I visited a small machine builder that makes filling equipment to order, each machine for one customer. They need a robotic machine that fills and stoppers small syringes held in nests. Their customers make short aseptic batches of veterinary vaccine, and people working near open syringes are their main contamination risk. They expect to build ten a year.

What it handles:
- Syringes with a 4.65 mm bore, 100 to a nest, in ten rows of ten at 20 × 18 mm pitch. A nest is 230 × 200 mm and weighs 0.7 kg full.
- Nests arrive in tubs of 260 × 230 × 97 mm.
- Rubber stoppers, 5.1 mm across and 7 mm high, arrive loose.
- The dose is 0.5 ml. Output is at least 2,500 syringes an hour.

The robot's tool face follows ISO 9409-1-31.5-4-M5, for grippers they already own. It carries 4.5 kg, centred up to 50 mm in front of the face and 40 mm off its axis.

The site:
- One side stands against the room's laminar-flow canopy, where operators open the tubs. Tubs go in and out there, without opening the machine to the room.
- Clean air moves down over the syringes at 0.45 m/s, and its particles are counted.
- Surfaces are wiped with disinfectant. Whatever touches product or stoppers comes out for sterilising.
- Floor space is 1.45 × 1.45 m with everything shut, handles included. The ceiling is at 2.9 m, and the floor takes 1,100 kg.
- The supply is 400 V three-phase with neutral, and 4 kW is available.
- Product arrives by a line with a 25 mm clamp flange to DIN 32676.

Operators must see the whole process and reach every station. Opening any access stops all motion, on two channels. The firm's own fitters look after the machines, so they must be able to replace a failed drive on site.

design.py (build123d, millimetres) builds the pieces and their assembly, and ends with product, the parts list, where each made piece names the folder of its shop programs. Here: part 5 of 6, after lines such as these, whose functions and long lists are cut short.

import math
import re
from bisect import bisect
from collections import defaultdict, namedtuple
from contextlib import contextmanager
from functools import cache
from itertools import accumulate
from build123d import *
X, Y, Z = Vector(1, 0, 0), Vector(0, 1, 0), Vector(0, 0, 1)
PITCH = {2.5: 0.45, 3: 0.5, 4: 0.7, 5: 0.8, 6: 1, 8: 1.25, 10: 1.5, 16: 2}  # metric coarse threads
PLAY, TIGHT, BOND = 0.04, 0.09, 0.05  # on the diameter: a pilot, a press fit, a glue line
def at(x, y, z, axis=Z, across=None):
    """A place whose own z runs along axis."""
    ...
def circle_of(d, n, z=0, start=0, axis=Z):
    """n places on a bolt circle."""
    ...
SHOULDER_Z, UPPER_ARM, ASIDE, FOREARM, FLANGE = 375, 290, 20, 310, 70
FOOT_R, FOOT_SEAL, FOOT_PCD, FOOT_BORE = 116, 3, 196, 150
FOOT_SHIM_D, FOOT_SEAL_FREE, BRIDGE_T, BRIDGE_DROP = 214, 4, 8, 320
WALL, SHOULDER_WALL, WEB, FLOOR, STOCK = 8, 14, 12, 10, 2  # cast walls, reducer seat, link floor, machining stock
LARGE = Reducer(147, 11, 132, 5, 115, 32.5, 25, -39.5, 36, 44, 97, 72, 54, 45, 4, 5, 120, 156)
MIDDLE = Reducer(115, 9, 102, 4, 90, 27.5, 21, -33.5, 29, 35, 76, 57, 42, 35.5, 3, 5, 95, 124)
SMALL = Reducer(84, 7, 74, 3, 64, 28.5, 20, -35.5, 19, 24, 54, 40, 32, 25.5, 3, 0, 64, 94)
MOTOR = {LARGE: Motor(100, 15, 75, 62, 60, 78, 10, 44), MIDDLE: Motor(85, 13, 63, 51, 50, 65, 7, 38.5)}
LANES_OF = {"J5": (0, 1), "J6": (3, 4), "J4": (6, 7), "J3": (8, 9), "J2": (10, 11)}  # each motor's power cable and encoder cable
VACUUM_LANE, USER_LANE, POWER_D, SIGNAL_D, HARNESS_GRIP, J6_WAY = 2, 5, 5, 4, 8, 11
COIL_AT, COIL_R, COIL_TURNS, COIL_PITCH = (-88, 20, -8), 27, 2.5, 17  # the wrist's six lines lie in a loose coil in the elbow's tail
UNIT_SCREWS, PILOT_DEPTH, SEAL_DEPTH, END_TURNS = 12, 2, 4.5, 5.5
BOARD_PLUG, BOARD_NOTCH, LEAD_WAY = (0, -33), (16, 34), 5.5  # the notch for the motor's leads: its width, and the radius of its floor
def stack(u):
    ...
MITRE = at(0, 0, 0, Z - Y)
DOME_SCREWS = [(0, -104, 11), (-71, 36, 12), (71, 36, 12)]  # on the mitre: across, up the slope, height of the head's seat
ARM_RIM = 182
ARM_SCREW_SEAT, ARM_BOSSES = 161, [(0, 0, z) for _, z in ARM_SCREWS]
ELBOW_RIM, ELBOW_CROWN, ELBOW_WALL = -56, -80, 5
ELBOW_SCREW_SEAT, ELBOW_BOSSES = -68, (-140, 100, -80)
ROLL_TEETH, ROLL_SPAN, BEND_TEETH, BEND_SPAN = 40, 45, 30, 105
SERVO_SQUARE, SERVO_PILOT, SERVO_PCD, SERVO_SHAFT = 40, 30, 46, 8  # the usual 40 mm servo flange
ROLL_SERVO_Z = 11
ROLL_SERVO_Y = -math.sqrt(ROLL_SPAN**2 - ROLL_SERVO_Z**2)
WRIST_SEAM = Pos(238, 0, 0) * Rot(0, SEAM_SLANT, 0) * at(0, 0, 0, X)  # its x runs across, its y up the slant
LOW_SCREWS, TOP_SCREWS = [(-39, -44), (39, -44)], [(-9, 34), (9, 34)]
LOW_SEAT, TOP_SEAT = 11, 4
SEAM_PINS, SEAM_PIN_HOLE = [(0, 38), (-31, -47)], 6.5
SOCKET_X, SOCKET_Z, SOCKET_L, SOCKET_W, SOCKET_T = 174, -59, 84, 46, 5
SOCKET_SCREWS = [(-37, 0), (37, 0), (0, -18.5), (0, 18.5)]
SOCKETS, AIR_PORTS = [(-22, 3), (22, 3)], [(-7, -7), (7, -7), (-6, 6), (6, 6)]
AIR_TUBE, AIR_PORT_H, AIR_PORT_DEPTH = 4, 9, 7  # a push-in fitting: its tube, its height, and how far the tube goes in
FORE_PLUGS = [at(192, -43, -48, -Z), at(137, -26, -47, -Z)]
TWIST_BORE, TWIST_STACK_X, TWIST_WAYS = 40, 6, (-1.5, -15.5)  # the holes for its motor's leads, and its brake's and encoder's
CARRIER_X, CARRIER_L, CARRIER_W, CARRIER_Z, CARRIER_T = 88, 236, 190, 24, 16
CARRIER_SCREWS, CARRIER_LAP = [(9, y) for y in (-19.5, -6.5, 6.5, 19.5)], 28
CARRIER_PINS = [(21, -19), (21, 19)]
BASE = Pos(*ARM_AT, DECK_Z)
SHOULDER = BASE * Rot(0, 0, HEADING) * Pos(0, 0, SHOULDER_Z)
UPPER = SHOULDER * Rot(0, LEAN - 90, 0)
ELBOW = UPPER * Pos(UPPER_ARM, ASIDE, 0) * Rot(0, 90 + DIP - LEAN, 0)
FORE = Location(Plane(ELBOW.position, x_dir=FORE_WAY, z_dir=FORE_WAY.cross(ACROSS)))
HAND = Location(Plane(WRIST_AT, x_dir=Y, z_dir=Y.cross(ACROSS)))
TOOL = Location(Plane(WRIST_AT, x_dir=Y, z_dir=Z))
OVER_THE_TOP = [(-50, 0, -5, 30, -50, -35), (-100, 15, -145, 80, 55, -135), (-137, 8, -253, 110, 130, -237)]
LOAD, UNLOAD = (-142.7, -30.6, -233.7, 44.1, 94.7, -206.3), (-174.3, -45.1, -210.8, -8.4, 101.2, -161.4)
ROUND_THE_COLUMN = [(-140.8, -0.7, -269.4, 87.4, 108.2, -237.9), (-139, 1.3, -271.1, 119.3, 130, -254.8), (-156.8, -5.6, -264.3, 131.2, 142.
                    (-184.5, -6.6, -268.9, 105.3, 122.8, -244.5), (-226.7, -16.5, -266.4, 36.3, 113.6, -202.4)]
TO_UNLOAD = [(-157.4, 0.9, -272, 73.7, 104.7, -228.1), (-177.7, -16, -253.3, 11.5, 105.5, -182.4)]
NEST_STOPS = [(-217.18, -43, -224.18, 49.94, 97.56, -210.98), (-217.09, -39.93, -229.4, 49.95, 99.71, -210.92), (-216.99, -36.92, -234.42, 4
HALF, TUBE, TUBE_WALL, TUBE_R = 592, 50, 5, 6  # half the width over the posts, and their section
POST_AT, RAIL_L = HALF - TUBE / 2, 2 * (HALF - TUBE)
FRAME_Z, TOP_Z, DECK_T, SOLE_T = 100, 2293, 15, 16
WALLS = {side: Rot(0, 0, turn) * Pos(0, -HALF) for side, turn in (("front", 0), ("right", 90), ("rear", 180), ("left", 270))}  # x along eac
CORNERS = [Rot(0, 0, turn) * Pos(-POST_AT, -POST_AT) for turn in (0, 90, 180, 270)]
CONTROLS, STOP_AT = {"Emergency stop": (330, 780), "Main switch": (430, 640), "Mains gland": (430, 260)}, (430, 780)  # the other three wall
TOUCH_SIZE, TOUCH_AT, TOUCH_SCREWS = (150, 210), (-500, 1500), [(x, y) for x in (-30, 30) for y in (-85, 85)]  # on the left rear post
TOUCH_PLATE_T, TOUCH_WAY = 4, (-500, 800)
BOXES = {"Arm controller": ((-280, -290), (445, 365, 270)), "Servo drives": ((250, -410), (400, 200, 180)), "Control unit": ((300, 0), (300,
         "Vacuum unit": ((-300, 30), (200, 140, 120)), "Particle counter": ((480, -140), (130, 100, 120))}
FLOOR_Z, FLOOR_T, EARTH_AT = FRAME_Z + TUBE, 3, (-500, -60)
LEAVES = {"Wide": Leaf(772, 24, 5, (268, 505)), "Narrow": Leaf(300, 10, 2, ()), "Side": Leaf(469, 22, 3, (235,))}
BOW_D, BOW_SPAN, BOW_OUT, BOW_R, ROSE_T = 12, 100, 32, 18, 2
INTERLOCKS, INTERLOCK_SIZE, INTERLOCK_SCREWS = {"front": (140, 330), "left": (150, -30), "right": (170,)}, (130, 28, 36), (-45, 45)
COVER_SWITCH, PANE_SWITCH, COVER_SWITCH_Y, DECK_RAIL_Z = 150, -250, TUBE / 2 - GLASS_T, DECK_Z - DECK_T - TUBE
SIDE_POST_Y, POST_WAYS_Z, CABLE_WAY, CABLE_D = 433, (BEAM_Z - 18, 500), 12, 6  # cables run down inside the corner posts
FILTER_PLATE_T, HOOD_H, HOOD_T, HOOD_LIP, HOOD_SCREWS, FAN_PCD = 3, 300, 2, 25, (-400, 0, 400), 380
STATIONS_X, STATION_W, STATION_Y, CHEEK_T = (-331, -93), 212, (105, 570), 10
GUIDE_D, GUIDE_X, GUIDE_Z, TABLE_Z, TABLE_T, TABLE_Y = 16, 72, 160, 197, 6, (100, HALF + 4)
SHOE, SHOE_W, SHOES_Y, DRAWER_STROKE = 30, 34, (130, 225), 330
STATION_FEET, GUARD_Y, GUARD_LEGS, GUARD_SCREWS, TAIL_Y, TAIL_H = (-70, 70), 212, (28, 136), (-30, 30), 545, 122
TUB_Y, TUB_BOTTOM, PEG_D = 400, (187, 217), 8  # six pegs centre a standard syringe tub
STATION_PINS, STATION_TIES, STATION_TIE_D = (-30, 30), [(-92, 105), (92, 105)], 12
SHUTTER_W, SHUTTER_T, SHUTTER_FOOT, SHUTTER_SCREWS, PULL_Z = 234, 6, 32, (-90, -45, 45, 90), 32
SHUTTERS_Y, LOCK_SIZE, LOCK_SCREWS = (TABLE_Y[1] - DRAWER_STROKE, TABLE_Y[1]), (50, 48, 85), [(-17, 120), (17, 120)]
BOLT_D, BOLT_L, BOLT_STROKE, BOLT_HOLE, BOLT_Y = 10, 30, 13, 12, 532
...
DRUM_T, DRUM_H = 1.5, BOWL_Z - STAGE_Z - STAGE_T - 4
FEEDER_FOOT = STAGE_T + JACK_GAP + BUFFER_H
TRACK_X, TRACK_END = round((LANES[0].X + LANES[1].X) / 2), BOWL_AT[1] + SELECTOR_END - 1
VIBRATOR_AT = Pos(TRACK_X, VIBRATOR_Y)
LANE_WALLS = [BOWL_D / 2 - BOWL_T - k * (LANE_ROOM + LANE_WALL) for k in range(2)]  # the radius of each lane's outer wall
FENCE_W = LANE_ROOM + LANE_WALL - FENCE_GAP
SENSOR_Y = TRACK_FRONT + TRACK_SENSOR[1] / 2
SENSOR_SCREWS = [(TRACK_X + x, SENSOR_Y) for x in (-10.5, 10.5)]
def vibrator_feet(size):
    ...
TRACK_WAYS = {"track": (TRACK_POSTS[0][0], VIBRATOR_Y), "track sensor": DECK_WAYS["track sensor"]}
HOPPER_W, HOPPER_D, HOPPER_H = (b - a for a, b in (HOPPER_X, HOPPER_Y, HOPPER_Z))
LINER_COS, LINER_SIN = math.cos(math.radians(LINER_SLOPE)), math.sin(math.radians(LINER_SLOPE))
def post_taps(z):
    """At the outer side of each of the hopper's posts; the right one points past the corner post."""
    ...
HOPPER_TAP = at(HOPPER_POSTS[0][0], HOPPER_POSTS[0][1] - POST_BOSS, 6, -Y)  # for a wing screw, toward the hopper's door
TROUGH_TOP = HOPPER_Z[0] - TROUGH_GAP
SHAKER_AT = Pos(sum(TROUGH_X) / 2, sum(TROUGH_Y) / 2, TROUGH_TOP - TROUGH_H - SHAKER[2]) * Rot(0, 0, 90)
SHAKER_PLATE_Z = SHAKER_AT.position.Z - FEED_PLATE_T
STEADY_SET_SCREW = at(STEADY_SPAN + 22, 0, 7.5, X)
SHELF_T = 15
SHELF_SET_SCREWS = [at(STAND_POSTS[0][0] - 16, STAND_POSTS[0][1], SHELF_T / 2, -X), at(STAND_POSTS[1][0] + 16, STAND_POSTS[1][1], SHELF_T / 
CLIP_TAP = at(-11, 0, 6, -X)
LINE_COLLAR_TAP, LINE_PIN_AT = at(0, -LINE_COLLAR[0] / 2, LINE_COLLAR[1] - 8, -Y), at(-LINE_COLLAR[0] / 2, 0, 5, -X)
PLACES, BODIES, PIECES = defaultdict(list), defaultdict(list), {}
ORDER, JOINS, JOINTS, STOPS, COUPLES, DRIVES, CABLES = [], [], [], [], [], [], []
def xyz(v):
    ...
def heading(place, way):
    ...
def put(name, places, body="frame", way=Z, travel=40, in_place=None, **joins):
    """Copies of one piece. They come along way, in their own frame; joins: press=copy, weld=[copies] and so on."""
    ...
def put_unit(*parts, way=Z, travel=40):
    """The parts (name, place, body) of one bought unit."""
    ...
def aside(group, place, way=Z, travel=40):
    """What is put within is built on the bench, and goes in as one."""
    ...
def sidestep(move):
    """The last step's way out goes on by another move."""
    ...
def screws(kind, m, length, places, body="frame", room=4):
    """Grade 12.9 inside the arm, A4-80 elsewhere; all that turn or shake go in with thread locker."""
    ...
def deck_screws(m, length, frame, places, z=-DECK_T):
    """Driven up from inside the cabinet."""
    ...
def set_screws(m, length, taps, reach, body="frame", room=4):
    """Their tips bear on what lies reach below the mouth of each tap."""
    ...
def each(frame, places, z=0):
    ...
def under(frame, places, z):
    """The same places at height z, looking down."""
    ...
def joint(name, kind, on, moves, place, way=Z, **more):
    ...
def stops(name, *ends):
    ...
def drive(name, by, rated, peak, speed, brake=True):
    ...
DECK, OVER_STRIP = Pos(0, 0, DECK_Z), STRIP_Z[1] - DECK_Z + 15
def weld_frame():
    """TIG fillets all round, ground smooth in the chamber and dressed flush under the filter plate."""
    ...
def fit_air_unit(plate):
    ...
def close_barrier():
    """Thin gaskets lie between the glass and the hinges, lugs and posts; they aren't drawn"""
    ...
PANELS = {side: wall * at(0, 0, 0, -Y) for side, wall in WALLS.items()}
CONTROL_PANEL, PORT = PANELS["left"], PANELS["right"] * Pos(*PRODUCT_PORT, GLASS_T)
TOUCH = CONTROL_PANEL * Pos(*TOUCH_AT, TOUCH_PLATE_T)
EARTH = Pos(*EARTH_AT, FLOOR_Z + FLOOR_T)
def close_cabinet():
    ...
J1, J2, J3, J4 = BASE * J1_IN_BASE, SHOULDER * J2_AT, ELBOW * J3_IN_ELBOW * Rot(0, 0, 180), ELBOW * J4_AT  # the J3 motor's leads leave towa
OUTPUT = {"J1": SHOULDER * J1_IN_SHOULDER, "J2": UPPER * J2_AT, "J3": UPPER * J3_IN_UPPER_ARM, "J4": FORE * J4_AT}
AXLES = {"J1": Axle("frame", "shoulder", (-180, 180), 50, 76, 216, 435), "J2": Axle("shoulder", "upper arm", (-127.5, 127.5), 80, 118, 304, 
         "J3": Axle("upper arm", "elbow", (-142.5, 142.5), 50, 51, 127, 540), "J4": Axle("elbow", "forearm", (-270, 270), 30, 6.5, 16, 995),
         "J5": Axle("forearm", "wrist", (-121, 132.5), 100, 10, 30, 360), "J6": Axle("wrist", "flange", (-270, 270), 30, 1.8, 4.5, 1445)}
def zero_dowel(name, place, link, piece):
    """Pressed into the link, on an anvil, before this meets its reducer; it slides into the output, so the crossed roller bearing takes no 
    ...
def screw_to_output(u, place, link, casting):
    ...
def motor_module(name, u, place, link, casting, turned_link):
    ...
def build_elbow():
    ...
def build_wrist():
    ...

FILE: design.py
def build_arm():
    """The wrist's seam and the socket plate lie on flange sealant."""
    put("Foot shim", BASE)
    put("Foot seal", BASE)
    with aside("base", BASE):
        base = put("Base", BASE)
        put("Dowel 8x24", each(BASE, circle_of(FOOT_PCD, 2), FOOT_SEAL - 12), way=-Z, press=base)
        motor_module("J1", LARGE, J1, "frame", base, "shoulder")
    deck_screws(10, 30, BASE, circle_of(FOOT_PCD, 4, start=45))
    below = BASE * Pos(0, 0, -DECK_T - BRIDGE_DROP - BRIDGE_T)
    put("Stud", each(BASE, HARNESS_POSTS, -1), way=-Z, travel=TUBE + 30)
    put("Harness post", each(below, HARNESS_POSTS, BRIDGE_T), way=-Z, travel=TUBE + 30)
    bridge = put("Harness bridge", below * Rot(0, 0, 90), way=-Z)
    put("Large harness clamp", below, way=-Z, press=bridge)
    deck_screws(8, 20, below, HARNESS_POSTS, 0)

    with aside("shoulder", SHOULDER):
        shoulder = put("Shoulder", SHOULDER, "shoulder")
        zero_dowel("J1", OUTPUT["J1"], "shoulder", shoulder)
    screw_to_output(LARGE, OUTPUT["J1"], "shoulder", shoulder)
    motor_module("J2", LARGE, J2, "shoulder", shoulder, "upper arm")
    with aside("upper arm", UPPER, Y):
        arm = put("Upper arm", UPPER, "upper arm", Y)
        for name in ("J2", "J3"):
            zero_dowel(name, OUTPUT[name], "upper arm", arm)
    screw_to_output(LARGE, OUTPUT["J2"], "upper arm", arm)
    put("Upper arm gasket", UPPER * ARM_GASKET_AT, "upper arm", -Z)
    with aside("elbow", ELBOW, -Y):
        build_elbow()
    screw_to_output(MIDDLE, OUTPUT["J3"], "upper arm", arm)
    with aside("forearm", FORE, X):
        forearm = put("Forearm", FORE, "forearm", X)
        zero_dowel("J4", OUTPUT["J4"], "forearm", forearm)
        put("Dowel 3x10", each(FORE * WRIST_SEAM, spots(SEAM_PINS, -5)), "forearm", travel=12, press=forearm)
    screw_to_output(SMALL, OUTPUT["J4"], "forearm", forearm)

    plate = FORE * SOCKET_AT
    put("Socket plate", plate, "forearm")
    screws("Button", 3, 10, each(plate, spots(SOCKET_SCREWS, SOCKET_T)), "forearm")
    put("Socket", each(plate, spots(SOCKETS, SOCKET_T)), "forearm")
    ports = each(plate, spots(AIR_PORTS, SOCKET_T))
    for place, port in zip(ports, put("Air port", ports, "forearm")):
        put("Port plug", place * Pos(0, 0, AIR_PORT_H), "forearm", travel=12, press=port)
    screws("Cap", 4, 8, each(FORE, FORE_PLUGS), "forearm")
    with aside("wrist", FORE * WRIST_SEAM, travel=80):
        build_wrist()
    sidestep(X * 80)
    screws("Cap", 5, 20, each(FORE * WRIST_SEAM, spots(LOW_SCREWS, LOW_SEAT)), "forearm", room=120)
    screws("Cap", 4, 12, each(FORE * WRIST_SEAM, spots(TOP_SCREWS, TOP_SEAT)), "forearm")

    put("Washer M5", each(UPPER, arm_screws(ARM_RIM, Y)), "upper arm")
    put("Upper arm cover", UPPER, "upper arm", Y)
    for place in each(UPPER, arm_screws(ARM_SCREW_SEAT, -Y)):
        screws("Cap", 5, 30, [place], "upper arm", room=16)
    put("Shoulder gasket", SHOULDER * MITRE * Pos(0, 0, -0.25), "shoulder")
    put("Washer M5", [SHOULDER * MITRE * Pos(x, y, -0.25) for x, y, _ in DOME_SCREWS], "shoulder")
    put("Shoulder cover", SHOULDER * MITRE, "shoulder")
    screws("Cap", 5, 20, [SHOULDER * MITRE * Pos(*seat) for seat in DOME_SCREWS], "shoulder")
    put("Elbow gasket", ELBOW * ELBOW_GASKET_AT, "elbow", -Z)
    put("Washer M5", each(ELBOW, elbow_screws(ELBOW_RIM)), "elbow")
    put("Elbow cover", ELBOW, "elbow", -Y)
    screws("Cap", 5, 20, each(ELBOW, elbow_screws(ELBOW_SCREW_SEAT)), "elbow")

    line, carrier = TOOL * ALONG, TOOL * Pos(CARRIER_X, 0, CARRIER_Z)
    with aside("flange", line):
        flange = put("Tool flange", line, "flange")
        zero_dowel("J6", line, "flange", flange)
        put("Dowel 5x16", line * TOOL_DOWEL * Pos(0, 0, -8), "flange", press=flange)
    screws("Cap", 3, 8, each(line, TWIST_TAPS, FLANGE_WEB), "flange")
    bracket = put("Carrier bracket", TOOL, "flange", X)
    screws("Cap", 5, 20, each(line, TOOL_TAPS, 10), "flange")
    put("Dowel 5x16", each(carrier, spots(CARRIER_PINS, -8)), "flange", press=bracket)
    put("Nest carrier", carrier, "flange")
    screws("Cap", 5, 16, each(carrier, spots(CARRIER_SCREWS, CARRIER_T - 6)), "flange")


# ---------------------------------------------------------------- stations

COLLAR_W, LIFT_SERVO_L = 13, 116


def clamp_union(name, place, flanges):
    for half, turn in ((f"{name} clamp jaw", 180), (f"{name} clamp", 0)):
        put(half, place * Rot(0, 0, turn), way=Y, travel=25, clamp=flanges)


def stand_column(kind, place):
    """It stands on a film of sealant."""
    top, capped = place * Pos(0, 0, COLUMNS[kind][1]), kind == "Needle"
    with aside(f"column {len(PLACES['Pilot sleeve']) + 1}", place):
        column = put(f"{kind} column", place)
        put("Shaft bush", place * Pos(0, 0, SLEEVE_IN), way=-Z, press=column)
        put("Pilot sleeve", place, way=-Z, press=column)
        put("Shaft bush", top * Pos(0, 0, -BUSH_L - WIPER_L * (not capped)), press=column)
        if capped:
            flanges = [put("Wiper cap", top, press=column), put("Wiper lid", top)]
            clamp_union("Column", top * Rot(0, 0, 215), flanges)
        put("Wiper", top * Pos(0, 0, LID_BOSS * capped - WIPER_L), press=flanges[1] if capped else column)


def lifter_port(lift):
    return DECK * lift_place(lift) * Pos(0, 0, CARRIAGE_Z + CARRIAGE_T) * SHAFT_PORT


def build_lift(name, lift):
    """Before its three screws are tightened, the lift is turned about its sleeve until its heads stand over a setting gauge in the nest carrier."""
    place, screw = DECK * lift_place(lift), f"{name} screw"
    stand_column(lift.column, place)
    with aside(f"{name} head plate", place, -Z, 120):
        put("Head plate", place * Pos(0, 0, HEAD_PLATE_Z))
        ties = put("Tie rod", each(place, spots(TIES, HEAD_PLATE_Z + TIE_SEAT - TIE_L)), way=-Z)
        screws("Cap", 8, 20, each(place, spots(TIES, -DECK_T - TIE_HEAD_SEAT)))
    deck_screws(5, 45, place, COLUMN_SCREWS, HEAD_PLATE_Z)
    top = put("Stop collar", place * Pos(*TIES[0], CARRIAGE_Z + CARRIAGE_T), way=-Z, travel=TIE_L - 30, clamp=ties[0])
    with aside(f"{name} carriage", place, -Z, TIE_L - 30):
        carriage = put("Carriage", place * Pos(0, 0, CARRIAGE_Z), name)
        put("Tie bush", each(place, spots(TIES, CARRIAGE_Z)), name, press=carriage)
    bottom = put("Stop collar", place * Pos(*TIES[0], CARRIAGE_Z - lift.stroke - COLLAR_W), way=-Z, travel=TIE_L - 60 - lift.stroke, clamp=ties[0])
    support, nut = place * Pos(SCREW_X, 0, MOTOR_PLATE_Z), place * Pos(SCREW_X, 0, CARRIAGE_Z)
    motor, end = support * Pos(0, 0, -SUPPORT_L), place * Pos(SCREW_X, 0, HEAD_PLATE_Z)
    with aside(f"{name} actuator", place, -Z, 95):
        spindle, ball_nut = put_unit(("Ball screw", support, screw), ("Ball nut", nut, name))
        _, inner = put_unit(("End bearing outer ring", end, "frame"), ("End bearing inner ring", end, screw))
        put("Motor plate", support, way=-Z, travel=60)
        _, rings = put_unit(("Screw support", support, "frame"), ("Screw support rings", support * Pos(0, 0, THRUST_Z[0]), screw), way=-Z, travel=60)
        put("Bearing nut", support * Pos(0, 0, THRUST_Z[0] - 8), screw, -Z, 60)
        coupling = put("Coupling", support, screw, -Z, 50, clamp=spindle)
    deck_screws(8, 25, place, spots(TIES), MOTOR_PLATE_Z)
    servo = put_unit(("Lift servo", motor, "frame"), ("Lift servo shaft", motor, screw), way=-Z)
    JOINS.extend([[rings, spindle, "press"], [inner, spindle, "press"], [coupling, servo[1], "clamp"]])
    screws("Cap", 5, 100, each(support, LIFT_SERVO_TAPS, MOTOR_PLATE_T))
    screws("Cap", 5, 20, under(nut, NUT_SCREWS, -10), name)
    with aside(f"{name} shaft", place, travel=COLUMNS[lift.column][1] + 110):
        shaft = put(f"{lift.shaft} shaft", place * Pos(0, 0, CARRIAGE_Z + CARRIAGE_T), name)
        put("Dowel 5x24", under(place, spots(CLOCKS), CARRIAGE_Z + CARRIAGE_T + CLOCK_DEPTH), name, press=shaft)
        put("Dowel 5x24" if lift.shaft == "Lifter" else "Dowel 5x30", each(place, spots(CLOCKS), SHAFT_TOP[lift.shaft] - CLOCK_DEPTH), name, press=shaft)
    screws("Cap", 8, 45, under(place, [Pos()], CARRIAGE_Z), name)
    if lift.shaft == "Lifter":
        put("Air port", lifter_port(lift), name, travel=12)
        sidestep(-Z * 200)
    wait = {"after": dict(zip(AXLES, ROUND_THE_COLUMN[-1]))} if lift.shaft == "Lifter" else {}  # a lifter dips into its tub once the carrier has left
    joint(name, "slide", "frame", name, place, range=[-lift.stroke, 0], **wait)
    joint(screw, "hinge", "frame", screw, motor)
    stops(name, (0, carriage, top), (-lift.stroke, carriage, bottom))
    COUPLES.append({"follows": screw, "drive": name, "ratio": -36, "between": [spindle, ball_nut], "unit": True})
    drive(name, servo, 360, 1000, lift.speed)


def lifter_place(name, centre):
    return DECK * Pos(centre, TUB_Y, SHAFT_TOP["Lifter"] - LIFTER_SEAT) * Rot(0, 0, 180 * (LIFTS[name].at[0] < centre))


def fit_lifter(name, centre):
    """Eight cups hold a nest's rim with 21 N, three times a full nest's weight. Plugs, stems and banjo bolt are set in thread sealant."""
    place = lifter_place(name, centre)
    with aside(f"{name} frame", place):
        put("Lifter frame", place, name)
        put("Screw plug", [place * mouth for mouth, *_ in GALLERIES], name, travel=14)
        for stem, foot in zip(put("Cup stem", each(place, spots(STEMS)), name, -Z, 14), each(place, spots(STEMS), -STEM_L)):
            put("Suction cup", foot, name, -Z, 10, press=stem)
    put("Large washer", place * Pos(LIFTER_EAR, 0, LIFTER_H), name)
    put("Banjo bolt", place * Pos(LIFTER_EAR, 0, LIFTER_H + 2), name)


def arm_tip(name, heads):
    return DECK * heads * Pos(0, 0, SHAFT_TOP[LIFTS[name].shaft] + HUB_T)


def fit_heads(name, arm_name, heads, head, tip, holder_l=HOLDER_L):
    """Needles, rods and tubes are laser welded to their holders from outside, without filler, and electropolished; the holders come out to be sterilised.
    An arm slides over two dowels, and is turned clockwise against them as its wing screw is tightened."""
    lift = LIFTS[name]
    hub = DECK * Pos(*lift.at, SHAFT_TOP[lift.shaft])
    put("Arm hub", hub * Rot(0, 0, lift.turn), name)
    with aside(f"{name} arm", hub, travel=320 if holder_l == HOLDER_L else 80):
        put(arm_name, hub * Pos(0, 0, HUB_T), name)
        for spot in PAIR:
            seat = arm_tip(name, heads) * spot * Pos(0, 0, ARM_T)
            holder = put(f"{head} holder", seat, name, travel=holder_l + 5)
            tool = put(head, DECK * heads * spot * Pos(0, 0, tip), name, -Z, 100, weld=holder)
            if head == "Needle":
                put("Needle cap", seat * Pos(0, 0, HOLDER_HEAD), name, weld=[holder, tool])
        set_screws(4, 10, each(arm_tip(name, heads), HEAD_SET_SCREWS), 9 + PLAY / 2, name)
    put("Wing screw M8x45", hub * Pos(0, 0, HUB_T + ARM_T), name, travel=50)


def geared_servo(name, face, speed, room=120, **more):
    servo = put_unit(("Geared servo", face, "frame"), ("Geared servo shaft", face, name), way=-Z, travel=room)
    screws("Cap", 5, 20, under(face, GEARED_SCREWS, -8), room=room + 40)
    joint(name, "hinge", "frame", name, face, **more)
    drive(name, servo, 2.8, 8.5, speed, brake=False)


def build_swing():
    name, foot = "stopper swing", DECK * Pos(*SWING_AT)
    stand_column("Tube", foot)
    face, yoke = foot * Pos(0, 0, -DECK_T - ADAPTER_T), SWING * Pos(0, 0, SWING_TOP)
    put("Swing adapter", face, way=-Z, travel=120)
    deck_screws(5, 40, face, COLUMN_SCREWS, 6)
    geared_servo(name, face, 360, range=[0, SWING_ANGLE])
    put("Swing shaft", foot, name, travel=COLUMNS["Tube"][1] + 40)
    set_screws(4, 5, [foot * SWING_SET_SCREW], SHAFT_D / 2 - GEARED_FLAT, name, room=45)
    head = put("Yoke", yoke, name)
    put("Dowel 5x30", yoke * at(-CROSS_PIN_L / 2, 0, YOKE_PIN_Z, X), name, press=head)
    put("Swing bar", SWING * at(-BAR_TAIL, 0, BAR_Z, X, Z), name, travel=60)
    put("Transfer finger", SWING, name, X)
    put("Knob screw", [yoke * Pos(0, 0, YOKE_H), SWING * FINGER_PIN], name)


def build_pump(name, place):
    put("Pump gland", place)
    put("Pump gasket", place)
    with aside(name, place):
        collar = put("Pump collar", place, weld=put("Pump column", place))
        put("Pump seal", place * Pos(0, 0, PUMP_FLOOR - PUMP_SEAL[1]), press=collar)
        geared_servo(name, place * Pos(0, 0, PUMP_H - 6), 1800, PUMP_H + GEARED_OUT)
    deck_screws(5, 25, place, PUMP_SCREWS)
    with aside(f"{name} rotor", place):
        rotor = put("Pump rotor", place, name)
        rollers = each(place, circle_of(ROLLER_PCD, 3, HOSE_Z, 60))
        for k, roller in enumerate(rollers):
            put("Roller", roller * Rot(0, 0, 60 + 120 * k) * Pos(0, 0, -ROLLER_L / 2), name, X)
        put("Dowel 6x40", [roller * Pos(0, 0, -20) for roller in rollers], name, travel=50, press=rotor)
    set_screws(4, 5, [place * ROTOR_SET_SCREW], ROTOR_STEM / 2 - GEARED_FLAT, name, room=55)
    put("Pump head", place, travel=125)
    put("Thumb screw M5x8", place * COLLAR_KNOB * Pos(0, 0, 2))
    put("Hose clamp", place, way=X)
    screws("Button", 4, 16, [place * CLAMP_SCREW])
    hose = put("Pump hose", place * Pos(0, 0, HOSE_Z), in_place="wound")
    put("Hose connector", each(place, HOSE_ENDS), travel=10, press=hose)
    put("Pump lid", place * Pos(0, 0, HEAD_TOP))
    put("Thumb screw M5x20", each(place, LID_SCREWS, HEAD_TOP + LID_T))


def build_drawer(name, centre):
    """While a drawer is between its ends, its lock has the drives stand still; out or in, a shutter closes the hatch and the machine works on."""
    place = DECK * Pos(centre, 0)
    table, (near, far) = place * Pos(0, 0, TABLE_Z), STATION_Y
    guides = [(x, GUIDE_Z) for x in (-GUIDE_X, GUIDE_X)]
    shoes = []
    with aside(f"{name} station", place):
        front = put("Station cheek", place * at(0, near + CHEEK_T, 0, -Y))
        for piece, ends in (("Guide rod", guides), ("Station tie", STATION_TIES)):
            put(piece, [place * at(x, near + CHEEK_T, z, Y) for x, z in ends])
        screws("Button", 6, 20, [place * at(x, near, z, -Y) for x, z in guides + STATION_TIES])
        screws("Button", 4, 8, [place * at(x, near, z, -Y) for x, z in LOCK_SCREWS])  # they close the holes for a lock
        for y in SHOES_Y:
            for x, z in guides:
                seat = place * at(x, y - SHOE / 2, z, Y, -X)
                with aside(f"shoe {len(PLACES['Shoe']) + 1}", place, Y, far - y + SHOE):
                    shoes.append(put("Shoe", seat, name))
                    put("Drawer bush", seat, name, press=shoes[-1])
        with aside(f"{name} rear cheek", place, Y):
            rear = put("Station cheek", place * at(0, far, 0, Y, -X))
            lock, bolt = put_unit(("Drawer lock", place * Pos(0, far), "frame"), ("Lock bolt", place * Pos(0, BOLT_Y, BOLT_TIP), f"{name} bolt"), way=-Y)
            screws("Cap", 4, 55, [place * at(x, far - LOCK_SIZE[1], z, -Y) for x, z in LOCK_SCREWS])
        screws("Button", 6, 20, [place * at(x, far + CHEEK_T, z, Y) for x, z in guides + STATION_TIES])
        put("Dowel 5x16", [place * Pos(x, far + CHEEK_T / 2, -8) for x in STATION_PINS], way=-Z, press=rear)
    deck_screws(5, 25, place, [Pos(dx, near + CHEEK_T / 2) for dx in STATION_FEET])
    with aside(f"{name} table", place):
        top = put("Table", table, name)
        wall = put("Drawer front", table * at(0, TAIL_Y + CHEEK_T, TABLE_T, -Y), name, Y, weld=top)
        put("Drawer handle", table * Pos(0, TAIL_Y + CHEEK_T / 2, TABLE_T + TAIL_H) * Rot(0, 0, 90), name, weld=wall)
        put("Dowel 8x24", each(table, spots(PEGS)), name, press=top)
        put("Lock keeper", under(table, spots(BOLT_HOLES), 0), name, glue=top)
    screws("Button", 6, 20, each(table, spots(TABLE_SCREWS, TABLE_T)), name)
    put("Guard", table * Pos(0, GUARD_Y - GUARD_LEGS[0], TABLE_T) * Rot(0, 0, 90), name)
    screws("Button", 5, 8, [table * Pos(x, GUARD_FOOT_Y, TABLE_T + 2) for x in GUARD_SCREWS], name)
    inner, outer = (table * Pos(0, y - SHUTTER_FOOT, TABLE_T) * Rot(0, 0, 90) for y in SHUTTERS_Y)
    put("Inner shutter", inner, name, travel=GUARD_LEGS[1] + 10)
    with aside(f"{name} shutter", place, Y):
        put("Outer shutter", outer, name)
        put("Bow handle", outer * at(SHUTTER_FOOT, 0, PULL_Z, X, -Z), name)
        screws("Button", 5, 12, [outer * at(SHUTTER_FOOT - SHUTTER_T, y * BOW_SPAN / 2, PULL_Z, -X) for y in (-1, 1)], name)
    screws("Button", 5, 12, each(table, spots(SHUTTER_TAPS, TABLE_T + SHUTTER_T)), name, room=SHUTTER_H)
    joint(f"{name} bolt", "slide", "frame", f"{name} bolt", place * Pos(0, BOLT_Y, LOCK_TOP), range=[-BOLT_STROKE, 0])
    drive(f"{name} bolt", [lock, bolt], 20, 50, 25, brake=False)
    joint(name, "slide", "frame", name, place * Pos(GUIDE_X, SHOES_Y[0], GUIDE_Z), Y, range=[0, DRAWER_STROKE], after={f"{name} bolt": -BOLT_STROKE}, holds_by=[bolt, top])
    stops(name, (0, shoes[0], front), (DRAWER_STROKE, shoes[2], rear))


def jacks(places, plate_t):
    put("Jack screw", places, travel=JACK_L)
    put("Jack nut", each(Pos(), places, JACK_GAP + plate_t), travel=JACK_L)

def build_feed():
    """The bowl is jacked from under its stage, on its loaded buffers, until the selector's floor lies 0.5 over the track's."""
    for place in each(DECK, DECK_POSTS, 16):
        put("Stud", place, travel=OVER_STRIP)
    stage, bowl = DECK * Pos(*BOWL_AT, STAGE_Z), DECK * Pos(*BOWL_AT, BOWL_Z)
    put("Stage leg", each(DECK * Pos(*BOWL_AT), STAGE_LEGS))
    buffer_seats = under(stage, FEEDER_SCREWS, STAGE_T + JACK_GAP)
    with aside("stage", stage, travel=80):
        plate = put("Stage", stage)
        put("Drum", stage * Pos(0, 0, STAGE_T), weld=plate)
        put("Grommet", DECK * Pos(*DECK_WAYS["feeder"], STAGE_Z + STAGE_T), travel=10, press=plate)
        jacks(buffer_seats, STAGE_T)
    sidestep(-X * 100)
    screws("Cap", 8, 25, each(stage, STAGE_LEGS, STAGE_T), room=DRUM_H)
    with aside("feeder", stage, travel=DRUM_H + 20):
        put("Feeder", stage * Pos(0, 0, FEEDER_FOOT))
        for place in each(stage, FEEDER_SCREWS, STAGE_T + JACK_GAP):
            put_unit(*[(name, place, "frame") for name in ("Buffer stud", "Buffer", "Buffer nut")], way=-Z)
    sidestep(-X * 100)
    screws("Cap", 8, 45, each(Pos(), buffer_seats, JACK_L))
    with aside("bowl", bowl):
        start, rim = bowl * Rot(0, 0, RAMP_START), bowl * Pos(0, 0, BOWL_H)
        wall = put("Bowl", start)
        floor = put("Bowl floor", start, way=-Z, weld=wall)
        ramp = put("Ramp", start * Pos(0, 0, BOWL_FLOOR_T - RAMP_T / 2), travel=BOWL_H + 10, weld=[wall, floor])
        selector = put("Selector", rim * Pos(0, 0, -SELECTOR_H), weld=[wall, ramp])
        put("Fence", [rim * Rot(0, 0, RAMP_START + sum(LEDGE[1:]) / 2) * Pos(r - FENCE_GAP - FENCE_W / 2, 0) for r in LANE_WALLS], weld=selector)
    sidestep(-X * 100)
    screws("Cap", 10, 25, [bowl * Pos(0, 0, BOWL_FLOOR_T)])
    for spot in HOPPER_POSTS:
        put("Hopper post", DECK * Pos(*spot), travel=OVER_STRIP)
    shaker = DECK * SHAKER_AT
    with aside("trough", DECK, travel=HOPPER_Z[0] - SHAKER_PLATE_Z + 10):
        trough = put("Trough", DECK * at(TROUGH_X[0], TROUGH_Y[1], TROUGH_TOP, -Y, -Z))
        put("Trough end", DECK * at(TROUGH_X[1], sum(TROUGH_Y) / 2, TROUGH_TOP - TROUGH_H / 2, X), weld=trough)
        put("Hopper shaker", shaker, way=-Z)
        screws("Button", 5, 10, each(shaker, spots(vibrator_feet(SHAKER), SHAKER[2] + HOPPER_T)), room=TROUGH_H)
        put("Shaker bracket", DECK * Pos(0, 0, SHAKER_PLATE_Z), way=-Z)
        screws("Button", 5, 20, under(shaker, spots(vibrator_feet(SHAKER)), -FEED_PLATE_T))
    set_screws(6, 12, each(DECK, post_taps(SHAKER_PLATE_Z + FEED_PLATE_T / 2)), POST_BOSS - 10)
    corner, sill = DECK * Pos(HOPPER_X[0], HOPPER_Y[0], HOPPER_Z[0]), HOPPER_Z[0] + HOPPER_T
    with aside("hopper", DECK):
        hopper = put("Hopper", corner * at(0, 0, HOPPER_H, X, -Z))
        sides = [put("Hopper side", corner * at(0, 0, 0, -Y), weld=hopper), put("Hopper side", corner * at(0, HOPPER_D + HOPPER_T, 0, -Y), way=-Z, weld=hopper)]
        liner = put("Left liner", DECK * Pos(OUTLET_X[0], HOPPER_Y[1], sill) * Rot(0, 0, 180) * Rot(0, -LINER_SLOPE, 0), way=(LINER_SIN, 0, LINER_COS), travel=HOPPER_H, weld=[hopper, *sides])
        put("Rear liner", DECK * Pos(0, OUTLET_Y, sill) * Rot(LINER_SLOPE, 0, 0), way=(0, LINER_SIN, LINER_COS), travel=HOPPER_H, weld=[hopper, liner, sides[1]])
        put("Hopper foot", DECK * Pos(0, 0, HOPPER_Z[0] - HOPPER_FOOT_T), way=-Z, weld=hopper)
    sidestep(-Y * 200)
    put("Wing screw M5x12", DECK * Pos(0, 0, HOPPER_Z[0] - HOPPER_FOOT_T) * HOPPER_TAP * Pos(0, 0, 3), travel=14)
    put("Track post", each(DECK, spots(TRACK_POSTS)), travel=OVER_STRIP)
    put("Steady post", DECK * Pos(*STEADY_POST))


COVER_TOP = TRACK_Z + TRACK_T + COVER_T


def fit_track():
    """It is jacked down on to a 0.5 feeler on the transfer finger."""
    bracket, vibrator = DECK * Pos(0, 0, TRACK_BRACKET_Z), DECK * VIBRATOR_AT * Pos(0, 0, TRACK_BRACKET_Z + FEED_PLATE_T)
    post_tops = each(bracket, spots(TRACK_POSTS), -JACK_GAP)
    with aside("track", DECK, travel=300):
        put("Grommet", each(bracket, spots(TRACK_WAYS.values(), FEED_PLATE_T)), travel=10, press=put("Track bracket", bracket))
        jacks(post_tops, FEED_PLATE_T)
        put("Track vibrator", vibrator)
        screws("Cap", 5, 20, under(vibrator, spots(vibrator_feet(VIBRATOR)), -FEED_PLATE_T))
        put("Track", DECK * Pos(0, 0, TRACK_Z))
        put("Track cover", DECK * Pos(0, 0, TRACK_Z + TRACK_T))
        screws("Button", 5, 20, each(DECK * VIBRATOR_AT, spots(TRACK_SCREWS, COVER_TOP)))
        put("Track sensor", DECK * Pos(TRACK_X, SENSOR_Y, COVER_TOP))
        screws("Cap", 3, 25, each(DECK, spots(SENSOR_SCREWS, COVER_TOP + TRACK_SENSOR[2])))
    screws("Cap", 8, 50, each(Pos(), post_tops, JACK_L))


def fit_steadies():
    x, y = LIFTS["tube lift"].at
    turn = Rot(0, 0, math.degrees(math.atan2(STEADY_POST[1] - y, STEADY_POST[0] - x)))
    for z in STEADY_Z:
        put("Steady", DECK * Pos(x, y, z) * turn, travel=SHAFT_TOP["Tube"] - z + 10)
        set_screws(6, 12, [DECK * Pos(x, y, z) * turn * STEADY_SET_SCREW], 12)


MAST = DECK * Pos(*MAST_AT)
MAST_HEAD, SENSOR = MAST * at(0, 0, MAST_H + 8 + 19, -Y), MAST * Pos(SENSOR_X, 0, MAST_ARM_Z + 8)


def build_mast():
    with aside("mast", DECK):
        mast = put("Mast", MAST * Pos(0, 0, 8), weld=put("Mast foot", MAST))
        head = put("Mast head", MAST_HEAD, way=Y, weld=mast)
        arm = put("Sensor arm", MAST * at(12, 0, MAST_ARM_Z + 8, X), weld=mast)
        put("Lance", MAST * at(12, 0, LANCE_Z + 8, X), weld=mast)
        put("Level sensor", SENSOR, way=X, clamp=arm)
        put("Grommet", MAST_HEAD * Pos(0, 4, 22), travel=10, press=head)
    deck_screws(5, 25, DECK, MAST_SCREWS)


COMB = DECK * Pos(*STAND_POSTS[0], COMB_Z)


def fit_probe():
    union = DECK * Pos(*PROBE_AT, PROBE_UNION_Z)
    with aside("probe", DECK):
        ferrule = put("Ferrule", union)
        put("Air probe", DECK * Pos(*PROBE_AT), weld=ferrule)
    clamp_union("Probe", union * Rot(0, 0, -20), ["Ferrule-1", ferrule])


def build_stand():
    put("Stand spacer", each(DECK, spots(STAND_FEET)))
    with aside("cup stand", DECK, travel=OVER_STRIP):
        base = put("Stand base", DECK * Pos(0, 0, STAND_Z))
        put("Flag", DECK * at(FLAG_X, STAND_FEET[0][1] + 3, STAND_Z + STAND_T, -Y), way=Y, weld=base)
        posts = put("Stand post", each(DECK, spots(STAND_POSTS, STAND_Z + STAND_T)))
        screws("Cap", 6, 20, under(DECK, spots(STAND_POSTS), STAND_Z))
        put("Comb rod", DECK * Pos(*STAND_POSTS[0], STAND_H), weld=posts[0])
        for z, piece, how in zip(SHELF_Z, ("Cup pan", "Cup clip"), ("rests", "press")):
            shelf = put("Shelf", DECK * Pos(0, 0, z), travel=COMB_Z - z + 10)
            put("Wing screw M5x12", each(DECK * Pos(0, 0, z), SHELF_SET_SCREWS, 3), travel=14)
            put(piece, [DECK * Pos(x, STAND_POSTS[0][1], z + SHELF_T) for x in CUPS_X], **{how: shelf})
        put("Wing screw M4x10", [DECK * Pos(x, STAND_POSTS[0][1], SHELF_Z[1] + SHELF_T) * CLIP_TAP * Pos(0, 0, 3) for x in CUPS_X], travel=10)
        guide = DECK * Pos(*STAND_POSTS[0], LINE_COLLAR_Z)
        with aside("line guide", DECK, travel=COMB_Z - LINE_COLLAR_Z + 10):
            collar = put("Line collar", guide)
            put("Line pin", guide * LINE_PIN_AT * Pos(0, 0, -4), weld=collar)
        put("Wing screw M4x10", guide * LINE_COLLAR_TAP * Pos(0, 0, 5), travel=10)
        put("Comb", COMB * at(0, 5, 0, -Y), way=Y)
        screws("Button", 3, 16, [COMB * Pos(0, 0, 7)])
    deck_screws(6, 60, DECK, spots(STAND_FEET))


def assemble():
    BODIES["frame"] = []
    plate = weld_frame()
    build_feed()
    fit_probe()
    for name, lift in LIFTS.items():
        build_lift(name, lift)
    build_swing()
    fit_steadies()
    fit_track()
    build_mast()
    for name, lifter, centre in zip(("left drawer", "right drawer"), ("left lifter", "right lifter"), STATIONS_X):
        build_drawer(name, centre)
        fit_lifter(lifter, centre)
    fit_heads("tube lift", "Tube arm", HEADS, "Insertion tube", INSERT_TIP, FUNNEL_L)
    fit_heads("rod lift", "Rod arm", HEADS, "Plunger rod", ROD_TIP)
    fit_heads("needle lift", "Needle arm", NEEDLES, "Needle", NEEDLE_TIP)
    for name, place in zip(("left pump", "right pump"), PUMPS):
        build_pump(name, DECK * place)
    build_stand()
    build_arm()
    fit_air_unit(plate)
    close_cabinet()
    close_barrier()


# ---------------------------------------------------------------- cables


def on(body, frame, *points, way=None):
    """Points of a cable's way that move with body; way: its direction there."""
    return [[body, xyz((frame * Pos(*point)).position), *([heading(frame, way)] if way else [])] for point in points]


def cable(d, *legs, finish="black rubber"):
    CABLES.append({"d": d, "finish": finish, "through": [point for leg in legs for point in leg]})


def plug(box, k, dy=0):
    """Rises from one of the four plugs on a unit in the cabinet."""
    spot, size = BOXES[box]
    return on("frame", Pos(*spot, FLOOR_Z + FLOOR_T + size[2] + 12), *[((k - 1.5) * size[0] / 5, dy, z) for z in (0, 30)])


def bore(name, u, body, k, way=1):
    """Lane k through a joint's cable tube and its clamp, from the motor's end to the head, or back."""
    return on(body, OUTPUT[name], *[(*lane(k, u), z) for z in (tube_end(u) - 2, u.out + FLOOR + 4)[::way]], way=Z * way)


def bundled(middle, u, v):
    """The points of a cable that lies u, v off the middle of its bundle."""
    middle, side, points = [Vector(p) for p in middle], X, []
    for before, here, after in zip(middle[:1] + middle, middle, middle[1:] + middle[-1:]):
        way = (after - before).normalized()
        side = (side - way * side.dot(way)).normalized()
        points.append(here + side * u + way.cross(side) * v)
    return points


def elbow_coil():
    """From J3's tube under the J4 servo into the tail, round the coil, and back past the servo to J4's tube."""
    turns = [Pos(COIL_AT) * Pos(0, -COIL_PITCH * a / 360, 0) * Rot(0, a, 0) * Pos(0, 0, -COIL_R) for a in range(0, round(360 * COIL_TURNS) + 1, 45)]
    return [(0, -6, -7), (-5, -15, -25), (-24, -13, -43), (-50, -3, -46), (-70, 13, -39), *[p.position for p in turns], (-58, -14, 22), (-25, -12, 22), (5, -11, 21), (28, -6, 10), (42, -1, 2)]


def trunk(k, reach, source=None):
    """Lane k of the harness, from the controller through reach joints."""
    x, y = lane(k, LARGE)
    legs = [source or plug("Arm controller", k % 3, 7 * (k // 3 - 1.5)), on("frame", BASE, (x, y, -BRIDGE_DROP - 50), (x, y, -BRIDGE_DROP), (x, y, -8), way=Z), bore("J1", LARGE, "shoulder", k),
            on("shoulder", SHOULDER, (x, y - 10, -125))]
    if reach > 1:
        legs += [on("shoulder", SHOULDER, (x, 0.8 * y - 42, -82), (x, 0.8 * y - 50, -35), (x, -20, -y - 4)), bore("J2", LARGE, "upper arm", k)]
        x, y = lane(k, MIDDLE)
        legs += [on("upper arm", UPPER, (30, 179 + y, x), (145, 177 + y, x), (UPPER_ARM - 30, 179 + y, x)), bore("J3", MIDDLE, "upper arm", k, -1)]
    if reach > 3:
        legs += [on("elbow", ELBOW, *bundled(elbow_coil(), *lane(k, SMALL))), bore("J4", SMALL, "forearm", k)]
    return legs


def wire_module(place, u, link, power, encoder):
    """The motor's leads leave to the rear, through can, brake and board, inside the pilot's diameter; the brake's pair runs with them."""
    z, out = stack(u), MOTOR[u].lead
    cable(POWER_D, *power, on(link, place, (0, out, z.board - 6), (0, out, z.stator - END_TURNS), way=Z), finish="orange rubber")
    cable(2.5, on(link, place, (0, out, z.board - 6), (5.5, out, z.board), (5.5, out, z.brake)))
    cable(SIGNAL_D, *encoder, on(link, place, (*BOARD_PLUG, z.board - 14), (*BOARD_PLUG, z.board)), finish="green rubber")


def wire_arm():
    rise = lambda k, y: [plug("Arm controller", 3, 8 * k), on("frame", BASE, (60, y, -BRIDGE_DROP), (20, y, -120), (0, y, 10))]
    wire_module(J1, LARGE, "frame", rise(1, MOTOR[LARGE].lead), rise(0, -45))
    power, signal = LANES_OF["J2"]
    wire_module(J2, LARGE, "shoulder", [*trunk(power, 1), on("shoulder", SHOULDER, (0, -14, -64))], [*trunk(signal, 1), on("shoulder", SHOULDER, (-28, -20, -30), (-22, -16, 20))])
    power, signal = LANES_OF["J3"]
    wire_module(J3, MIDDLE, "elbow", [*trunk(power, 3), on("elbow", ELBOW, (0, -14, 22))], [*trunk(signal, 3), on("elbow", ELBOW, (12, -10, -14))])
    fan_outs = []
    for n, (way, finish) in enumerate(((1, "orange rubber"), (-1, "green rubber"))):  # to J4, J5 and J6: the power cable, then the encoder cable
        roll, bend, twist = (LANES_OF[name][n] for name in ("J4", "J5", "J6"))
        cable(lane_d(roll), *trunk(roll, 3), on("elbow", ELBOW, (-14, -8, 4 + 3 * way), (-30, ROLL_SERVO_Y + SERVO_SQUARE / 2 - 0.5, ROLL_SERVO_Z - 6 + 4 * way)), finish=finish)
        cable(lane_d(bend), *trunk(bend, 4), on("forearm", FORE, (160, -8, 6 + 4 * way), (FOREARM - BEND_SPAN - 20, -12, 6 + 5 * way)), finish=finish)
        z = way * (POWER_D + SIGNAL_D - lane_d(twist)) / 2
        fan_outs.append(on("forearm", FORE, (FOREARM - 26, -45, z)))
        cable(lane_d(twist), *trunk(twist, 4), on("forearm", FORE, (152, -20, z), (178, -47, z), (222, -47, z), (236, -45, z), (270, -45, z)), fan_outs[-1], finish=finish)
    # Out of their jackets: J6's motor leads, its brake pair and its encoder's cores
    cable(3, fan_outs[0], on("wrist", HAND, (-7, -38, 0), (TWIST_WAYS[0], -21, 0), (TWIST_STACK_X - 3, -15, 0)), finish="orange rubber")
    for start, x, d, finish in zip(fan_outs, (-14, -16.5), (2, 2.5), ("black rubber", "green rubber")):
        cable(d, start, on("wrist", HAND, (-17, -42, 0), (TWIST_WAYS[1], -32, 0), (x, -TWIST_BORE / 2, 0)), finish=finish)
    cable(SIGNAL_D, *trunk(USER_LANE, 4), on("forearm", FORE * SOCKET_AT, (-22, 3, -30), (-22, 3, SOCKET_T - 9)))
    cable(3, on("forearm", FORE * SOCKET_AT, (-22, 3, SOCKET_T - 9), (-14, 3, -22), (14, 3, -22), (22, 3, SOCKET_T - 9)))
    cable(SIGNAL_D, *trunk(VACUUM_LANE, 4, plug("Vacuum unit", 2) + on("frame", Pos(), (-280, -40, 500))), on("forearm", FORE * SOCKET_AT, (-7, -7, -35), (-7, -7, SOCKET_T - 4)), finish="blue plastic")


def down_post(k, along, box, socket):
    """Down inside corner post k, and out of its inner face along x or y."""
    out = along * TUBE / 2
    return [*on("frame", CORNERS[k], (0, 0, POST_WAYS_Z[0] - 30), (0, 0, POST_WAYS_Z[1] + 25), way=-Z), *on("frame", CORNERS[k], (out.X, out.Y, POST_WAYS_Z[1]), way=along),
            *on("frame", CORNERS[k], (4 * out.X, 4 * out.Y, POST_WAYS_Z[1] - 10), (420, 120, 470)), *on("frame", Pos(), (100, 0, 480)), *plug(box, socket)[::-1]]


def down(way):
    """Through a gland in the deck, and along the rear and the right wall to the control unit."""
    x, y = DECK_WAYS[way]
    return [*on("frame", DECK, (x, y, 30), (x, y, -90), (x, y, -360), way=-Z), *on("frame", Pos(), (x + math.copysign(50, 440 - x), y - 15, 480), (440, y - 25, 470), (440, 80, 440)), *plug("Control unit", 3, 9)[::-1]]

def wire_machine():
    for k, lift in enumerate(LIFTS.values()):
        end = MOTOR_PLATE_Z - SUPPORT_L - LIFT_SERVO_L
        past_rod_lift = [(-60, 100, 295)] if lift.shaft == "Lifter" else []
        cable(8, plug("Servo drives", k % 2, 9 * (k // 2 - 1)), on("frame", Pos(), (80, -250, 400), (80, -130, 295), *past_rod_lift),
              on("frame", DECK * lift_place(lift), (SCREW_X, 105, end + 30), (SCREW_X, 70, end + 66), (SCREW_X, 29.5, end + 70)), finish="orange rubber")
    for k, (place, end) in enumerate([(Pos(*SWING_AT), -DECK_T - ADAPTER_T - 150), *[(pump, PUMP_H - 156) for pump in PUMPS]]):
        cable(7, plug("Servo drives", 2, 9 * (k - 1)), on("frame", DECK * place, (0, 0, -260), *[(0, 0, -DECK_T)] * (end > 0), (0, 0, end), way=Z), finish="orange rubber")
    cable(CABLE_D, on("frame", DECK * Pos(*DECK_WAYS["feeder"]), (0, 0, STAGE_Z + FEEDER_FOOT), way=-Z), down("feeder"))
    for k, name in enumerate(("left lifter", "right lifter")):  # vacuum
        lift = DECK * lift_place(LIFTS[name])
        cable(4, on(name, lifter_port(LIFTS[name]), (0, 0, 2), (0, 0, 12), way=Z), on(name, lift, (-45, 0, -90)), on("frame", lift, (-45, 0, -540)), on("frame", Pos(), (-330, 200, 360)), plug("Vacuum unit", k)[::-1], finish="blue plastic")
    cable(5, plug("Vacuum unit", 3), on("frame", Pos(), (0, 0, 480)), plug("Control unit", 2, 9)[::-1], finish="grey rubber")
    for way, start in (("track", [(TRACK_X + VIBRATOR[0] / 2, VIBRATOR_Y, TRACK_Z - 25)]), ("track sensor", [(TRACK_X + TRACK_SENSOR[0] / 2, SENSOR_Y + 10, COVER_TOP + 8)])):
        cable(CABLE_D, on("frame", DECK, *start, way=X), on("frame", DECK * Pos(*TRACK_WAYS[way]), (0, 0, TRACK_BRACKET_Z + 20), (0, 0, 200), way=-Z), down(way))
    cable(CABLE_D, on("frame", DECK * SHAKER_AT, (0, -SHAKER[1] / 2, 18), way=-Y), on("frame", DECK * Pos(*DECK_WAYS["shaker"]), (4, 0, BOWL_Z + BOWL_H), way=-Z), down("shaker"))
    for name, centre in zip(("left drawer", "right drawer"), STATIONS_X):
        cable(CABLE_D, on("frame", DECK, (centre, BOLT_Y, LOCK_TOP - LOCK_SIZE[2]), way=-Z), down(name), finish="grey rubber")
    cable(10, on("frame", DECK * Pos(*PROBE_AT), (0, 0, PROBE_FOOT), (0, 0, -200), way=-Z), on("frame", Pos(), (525, -330, 590), (525, -170, 460)), plug("Particle counter", 2)[::-1], finish="clear")
    cable(6, plug("Particle counter", 0), on("frame", Pos(), (430, -70, 370)), plug("Control unit", 3)[::-1], finish="grey rubber")
    for k, (pump, spot, dx, barb) in enumerate(zip(PUMPS, PAIR, (-6.5, 6.5), PORT_BARBS)):  # the filling lines, pushed on barbs and on the needles
        holder, tip = arm_tip("needle lift", NEEDLES) * spot * Pos(0, 0, ARM_T + HOLDER_HEAD + NEEDLE_CAP[1]), CONNECTOR_L + BARB_L
        delivery, suction = (on("frame", DECK * pump * end, (0, 0, tip - 4), (0, 0, tip + 6), way=Z) for end in HOSE_ENDS)
        cable(LINE_D, suction, on("frame", DECK, (400, -480 + 15 * k, HOSE_Z - 5)), on("frame", PORT * Pos(*barb), (0, 0, PORT_IN - BARB_L - 6), (0, 0, PORT_IN - BARB_L + 4), way=Z), finish="clear")
        cable(LINE_D, delivery, on("frame", DECK * pump, (125, -5, HOSE_Z + 45)), on("frame", COMB, (dx, -40, -25)), on("frame", COMB, (dx, 0, 5), way=Y), on("frame", COMB, (dx - 30, 70, 270)),
              on("needle lift", holder, (0, 0, NEEDLE_STUB + 6), (0, 0, NEEDLE_STUB - 4), way=-Z), finish="clear")
    cable(CABLE_D, plug("Control unit", 2), on("frame", MAST, (0, 0, -380), (0, 0, -20), (0, 0, MAST_H), way=Z), on("frame", MAST_HEAD, (0, 4, 14), (0, 2, 32), (0, -30, 44), (4, -160, 36), (30, -232, 16)), on("frame", SENSOR, (-50, 0, 32), (-26, 0, 32)))
    top = TOP_Z + FILTER_PLATE_T
    cable(CABLE_D, on("frame", Pos(), (-128, 128, top + HOOD_H - 140), (-400, 400, top + 130)), on("frame", CORNERS[3], (0, 0, top + 80), way=-Z), down_post(3, X, "Control unit", 0))
    reach, level = INTERLOCK_SIZE[0] / 2 + 24, POST_WAYS_Z[0]
    for side, way, post, along in (("front", -1, 0, X), ("left", 1, 0, Y), ("right", 1, 2, Y)):
        near, *others = INTERLOCKS[side]
        for far in others:
            cable(CABLE_D, on("frame", WALLS[side], (far + way * reach, TUBE / 2, level), (near - way * reach, TUBE / 2, level)), finish="grey rubber")
        cable(CABLE_D, on("frame", WALLS[side], (near + way * reach, TUBE / 2, level), (way * (POST_AT - 20), TUBE / 2, level)), down_post(post, along, "Control unit", 1), finish="grey rubber")
    # The switches of the fixed panes, the cabinet panels and the hood lid
    for side, s, way, post, along, past in (("right", PANE_SWITCH, -1, 1, X, [(560, -250, 480), (540, -50, 440)]), ("rear", COVER_SWITCH, 1, 3, Y, [(-250, 545, 520), (-250, 200, 500), (100, 0, 480)])):
        cable(CABLE_D, on("frame", WALLS[side], (s + way * reach, COVER_SWITCH_Y, level), (way * (POST_AT - 20), TUBE / 2, level)), down_post(post, along, "Control unit", 1)[:4],
              on("frame", Pos(), *past), plug("Control unit", 1)[::-1], finish="grey rubber")
    for side, way, past in (("front", -1, []), ("right", -1, []), ("rear", 1, [(-100, 60, 560)]), ("left", -1, [(-300, -20, 650)])):
        cable(CABLE_D, on("frame", WALLS[side], (COVER_SWITCH + way * reach, COVER_SWITCH_Y, DECK_RAIL_Z - INTERLOCK_SIZE[2] / 2), way=X * way),
              on("frame", Pos(), *past, (100, -60, 480)), plug("Control unit", 0, 9)[::-1], finish="grey rubber")
    cable(CABLE_D, on("frame", LID_SWITCH_AT, (-reach, 0, -INTERLOCK_SIZE[2] / 2), way=-X), on("frame", CORNERS[2], (0, 0, top + 80), way=-Z), down_post(2, X, "Control unit", 0), finish="grey rubber")
    behind = lambda spot, depth=-34, side="left": on("frame", PANELS[side] * Pos(*spot), (0, 0, depth), (0, 0, -80))
    cable(12, on("frame", CONTROL_PANEL * Pos(*CONTROLS["Mains gland"]), (0, -250, 90), (0, -60, 75), (0, 0, 35), (0, 0, -34), (0, 45, -72)), behind(CONTROLS["Main switch"])[::-1])
    for box in ("Arm controller", "Servo drives", "Power supply", "Control unit"):
        cable(9, behind(CONTROLS["Main switch"]), on("frame", Pos(), (-150, -330, 520)), plug(box, 3, -10)[::-1])
    touch = on("frame", TOUCH, (0, -TOUCH_SIZE[1] / 2, 11), way=-Y) + on("frame", CONTROL_PANEL * Pos(*TOUCH_WAY), (0, 60, 22), (0, 4, 16))
    for start in (behind(CONTROLS["Emergency stop"]), touch + behind(TOUCH_WAY, 0), *[behind(STOP_AT, side=side) for side in ("front", "right", "rear")]):
        cable(CABLE_D, start, on("frame", Pos(), (100, -60, 480)), plug("Control unit", 0, 9)[::-1], finish="grey rubber")
    for box, k in (("Power supply", 0), ("Servo drives", 3), ("Arm controller", 3)):
        cable(6, plug("Control unit", 1, 9), on("frame", Pos(), (150, -100, 490)), plug(box, k, 10)[::-1], finish="grey rubber")
    cable(4, behind(CONTROLS["Main switch"]), on("frame", EARTH, (20, -20, 340), (60, 0, 60), (45, 0, 8), (22, 0, 4)), finish="green rubber")


# ---------------------------------------------------------------- the pieces

SATIN, SATIN_316, POLISHED = ("stainless steel 304", "stainless steel"), ("stainless steel 316", "stainless steel"), ("stainless steel 316", "polished stainless steel")
WHITE_CAST, GREY_CAST = ("aluminium A356", "white paint"), ("aluminium A356", "#8c9294 paint")
ALUMINIUM, GREY_ALUMINIUM, STEEL = ("aluminium 6061-T6", "aluminium"), ("aluminium 6061-T6", "#8c9294 paint"), ("steel C45", "steel")
BLACK, WHITE, SILICONE = ("acetal (POM)", "black plastic"), ("acetal (POM)", "white plastic"), ("silicone", "white rubber")
CLEAR_SHEET = ("PC", "clear")
SPONGE = ("foam", "white rubber")  # closed-cell silicone
GLASS = dict(material="glass", finish="clear")


def made(name, piece, stuff, **more):
    PIECES[name] = {"folder": name.lower().replace(" ", "_"), "material": stuff[0], "finish": stuff[1], **more}
    return [place * piece for place in PLACES[name]]


def bought(name, piece, sold_as, finish="stainless steel", **more):
    PIECES[name] = {"bought": sold_as, "finish": finish, **more}
    return [place * piece for place in PLACES[name]]


def screw(name):
    kind, m, length = re.fullmatch(r"(\w+) screw M([\d.]+)x(\d+)", name).groups()
    norm, make = {"Cap": ("ISO4762", make_cap_screw), "Button": ("ISO7380", make_button_screw), "Hex": ("ISO4017", make_hex_screw), "Set": ("ISO4026", make_set_screw)}[kind]
    return bought(name, make(float(m), int(length)), f"{norm} M{m}x{length}")


def tapped(places, m, depth):
    return [{"male": False, "d": m, "pitch": PITCH[m], "from": xyz(p.position), "to": xyz((p * Pos(0, 0, -depth)).position)} for p in places]


def threaded(d, z0, z1, pitch=None, male=True):
    return [{"male": male, "d": d, "pitch": pitch or PITCH[d], "from": [0, 0, z0], "to": [0, 0, z1]}]


def pulley_thread(teeth, shaft=SERVO_SHAFT):
    return tapped([pulley_tap(teeth)], 3, (tip_d(teeth) - shaft) / 2)


def clock_tolerances(top, turn=0):
    """The two dowel holes in a face at that height, placed from the face and from the first of them."""
    end = Pos(0, 0, top) * Rot(0, 0, turn)
    pins = [xyz(pin.position) for pin in each(end, spots(CLOCKS), -CLOCK_DEPTH / 2)]
    return {"datums": [xyz((end * Pos(SHAFT_D / 2 - 2, 0)).position), pins[0]], "features": [{"at": pin, "size": "H7", "position": CLOCK_POSITION} for pin in pins]}


def box_taps(name):
    return tapped(spots(box_screws(BOXES[name][1]), 0, -Z), 5, 10)


def gear(name, size):
    return f"{'hollow ' * (name < 'J5')}strain wave reducer unit, size {size}, {AXLES[name].ratio}:1, with crossed roller bearing"


LARGE_MOTOR, MIDDLE_MOTOR, TWIST_MOTOR = (f"frameless torque motor {size}" for size in ("100 x 15, 2.4 N m, 320 V", "85 x 13, 1.4 N m, 320 V", "40 x 8, 0.1 N m, 48 V"))
LARGE_BRAKE, MIDDLE_BRAKE, TWIST_BRAKE = (f"spring-applied brake 24 V, {torque} N m, with counter plate and a disc that floats on its splined hub" for torque in (4, 2, 0.15))
LARGE_RACE, MIDDLE_RACE = "thin section ball bearing 60 x 78 x 10, clearance C3", "thin section ball bearing 50 x 65 x 7, clearance C3"
ROLL_MOTOR, BEND_MOTOR_NAME = (f"AC servo motor 40 mm, {watts} W 230 V, with 24 V brake and two-channel multi-turn absolute safety encoder, shaft with flat" for watts in (100, 50))
LIFT_MOTOR, BALL_SCREW = "AC servo motor 60 mm, 200 W 230 V, with 24 V brake and multi-turn absolute encoder", "ball screw 16 x 10 with preloaded nut, ends machined"
SUPPORT, BALL_BUSH = "motor bracket 60 mm with a preloaded pair of 7001 angular contact bearings", "compact linear ball bush 16 x 24 x 30, sealed"
GEARED = "AC servo motor 100 W 230 V with multi-turn absolute encoder and planetary gearbox 10:1, shaft with flat"
COLUMN_CLAMP, PROBE_CLAMP = (f"hinged clamp with wing screw for a {ferrule[0]} mm clamp union" for ferrule in (COLUMN_FERRULE, PROBE_FERRULE))
BUFFER = "stainless anti-vibration mount 30 x 20, M8 stud and M8 socket, EPDM"
GUARD_LOCK = "guard lock with bistable motor-driven bolt 10 mm, holds 2000 N, 24 V, two channels, reads two keepers"
HINGE, PANE = "glass door hinge 60 with 90 degree stop", "toughened glass 10 mm, cut and drilled to order"
WIDE, NARROW, SIDE_LEAF = LEAVES.values()
STATION_L = STATION_Y[1] - STATION_Y[0] - CHEEK_T
PANEL_THREAD = threaded(22, 0, -14, 1.5)


def vibrator_taps(size, top=()):
    return tapped(spots(vibrator_feet(size), 0, -Z) + spots(top, size[2]), 5, 10)


def step(seconds, arm=(), **others):
    return {"move": {**dict(zip(AXLES, arm)), **{name.replace("_", " "): value for name, value in others.items()}}, "seconds": seconds}


def fill_and_stopper(doses, next_stop):
    """One stop of the nest, 1.5 seconds. A nest of 100 takes 72 stops and 12 seconds to change, which gives 3000 syringes an hour."""
    return [step(0.15, stopper_swing=SWING_ANGLE), step(0.12, rod_lift=-45), step(0.12, rod_lift=0), step(0.2, stopper_swing=0, needle_lift=-90),
            step(0.35, tube_lift=-55, rod_lift=-148, left_pump=540 * doses, right_pump=540 * doses), step(0.15, tube_lift=0), step(0.2, needle_lift=0, rod_lift=-90), step(0.21, next_stop, rod_lift=0)]


SHOW = [*[step(0.4, point) for point in OVER_THE_TOP], *[step(0.15, point) for point in ROUND_THE_COLUMN[1::-1]], step(0.3, LOAD), step(0.2, left_lifter=-89), step(0.2, left_lifter=0),
        *[step(0.16, point) for point in ROUND_THE_COLUMN], step(0.35, NEST_STOPS[0], left_lifter=-170),
        *fill_and_stopper(1, NEST_STOPS[1]), *fill_and_stopper(2, NEST_STOPS[2]), step(0.35, ROUND_THE_COLUMN[-1], left_lifter=0),
        *[step(0.14, point) for point in (*ROUND_THE_COLUMN[-2:0:-1], *TO_UNLOAD)], step(0.25, UNLOAD), step(0.2, right_lifter=-89)]

if __name__ == "__main__":
    assemble()
    wire_arm()
    wire_machine()
    assembly = Compound(children=[
        *made("Corner post", make_corner_post(), SATIN),  # Corner post
        *made("Side post", make_side_post(), SATIN),  # Side post
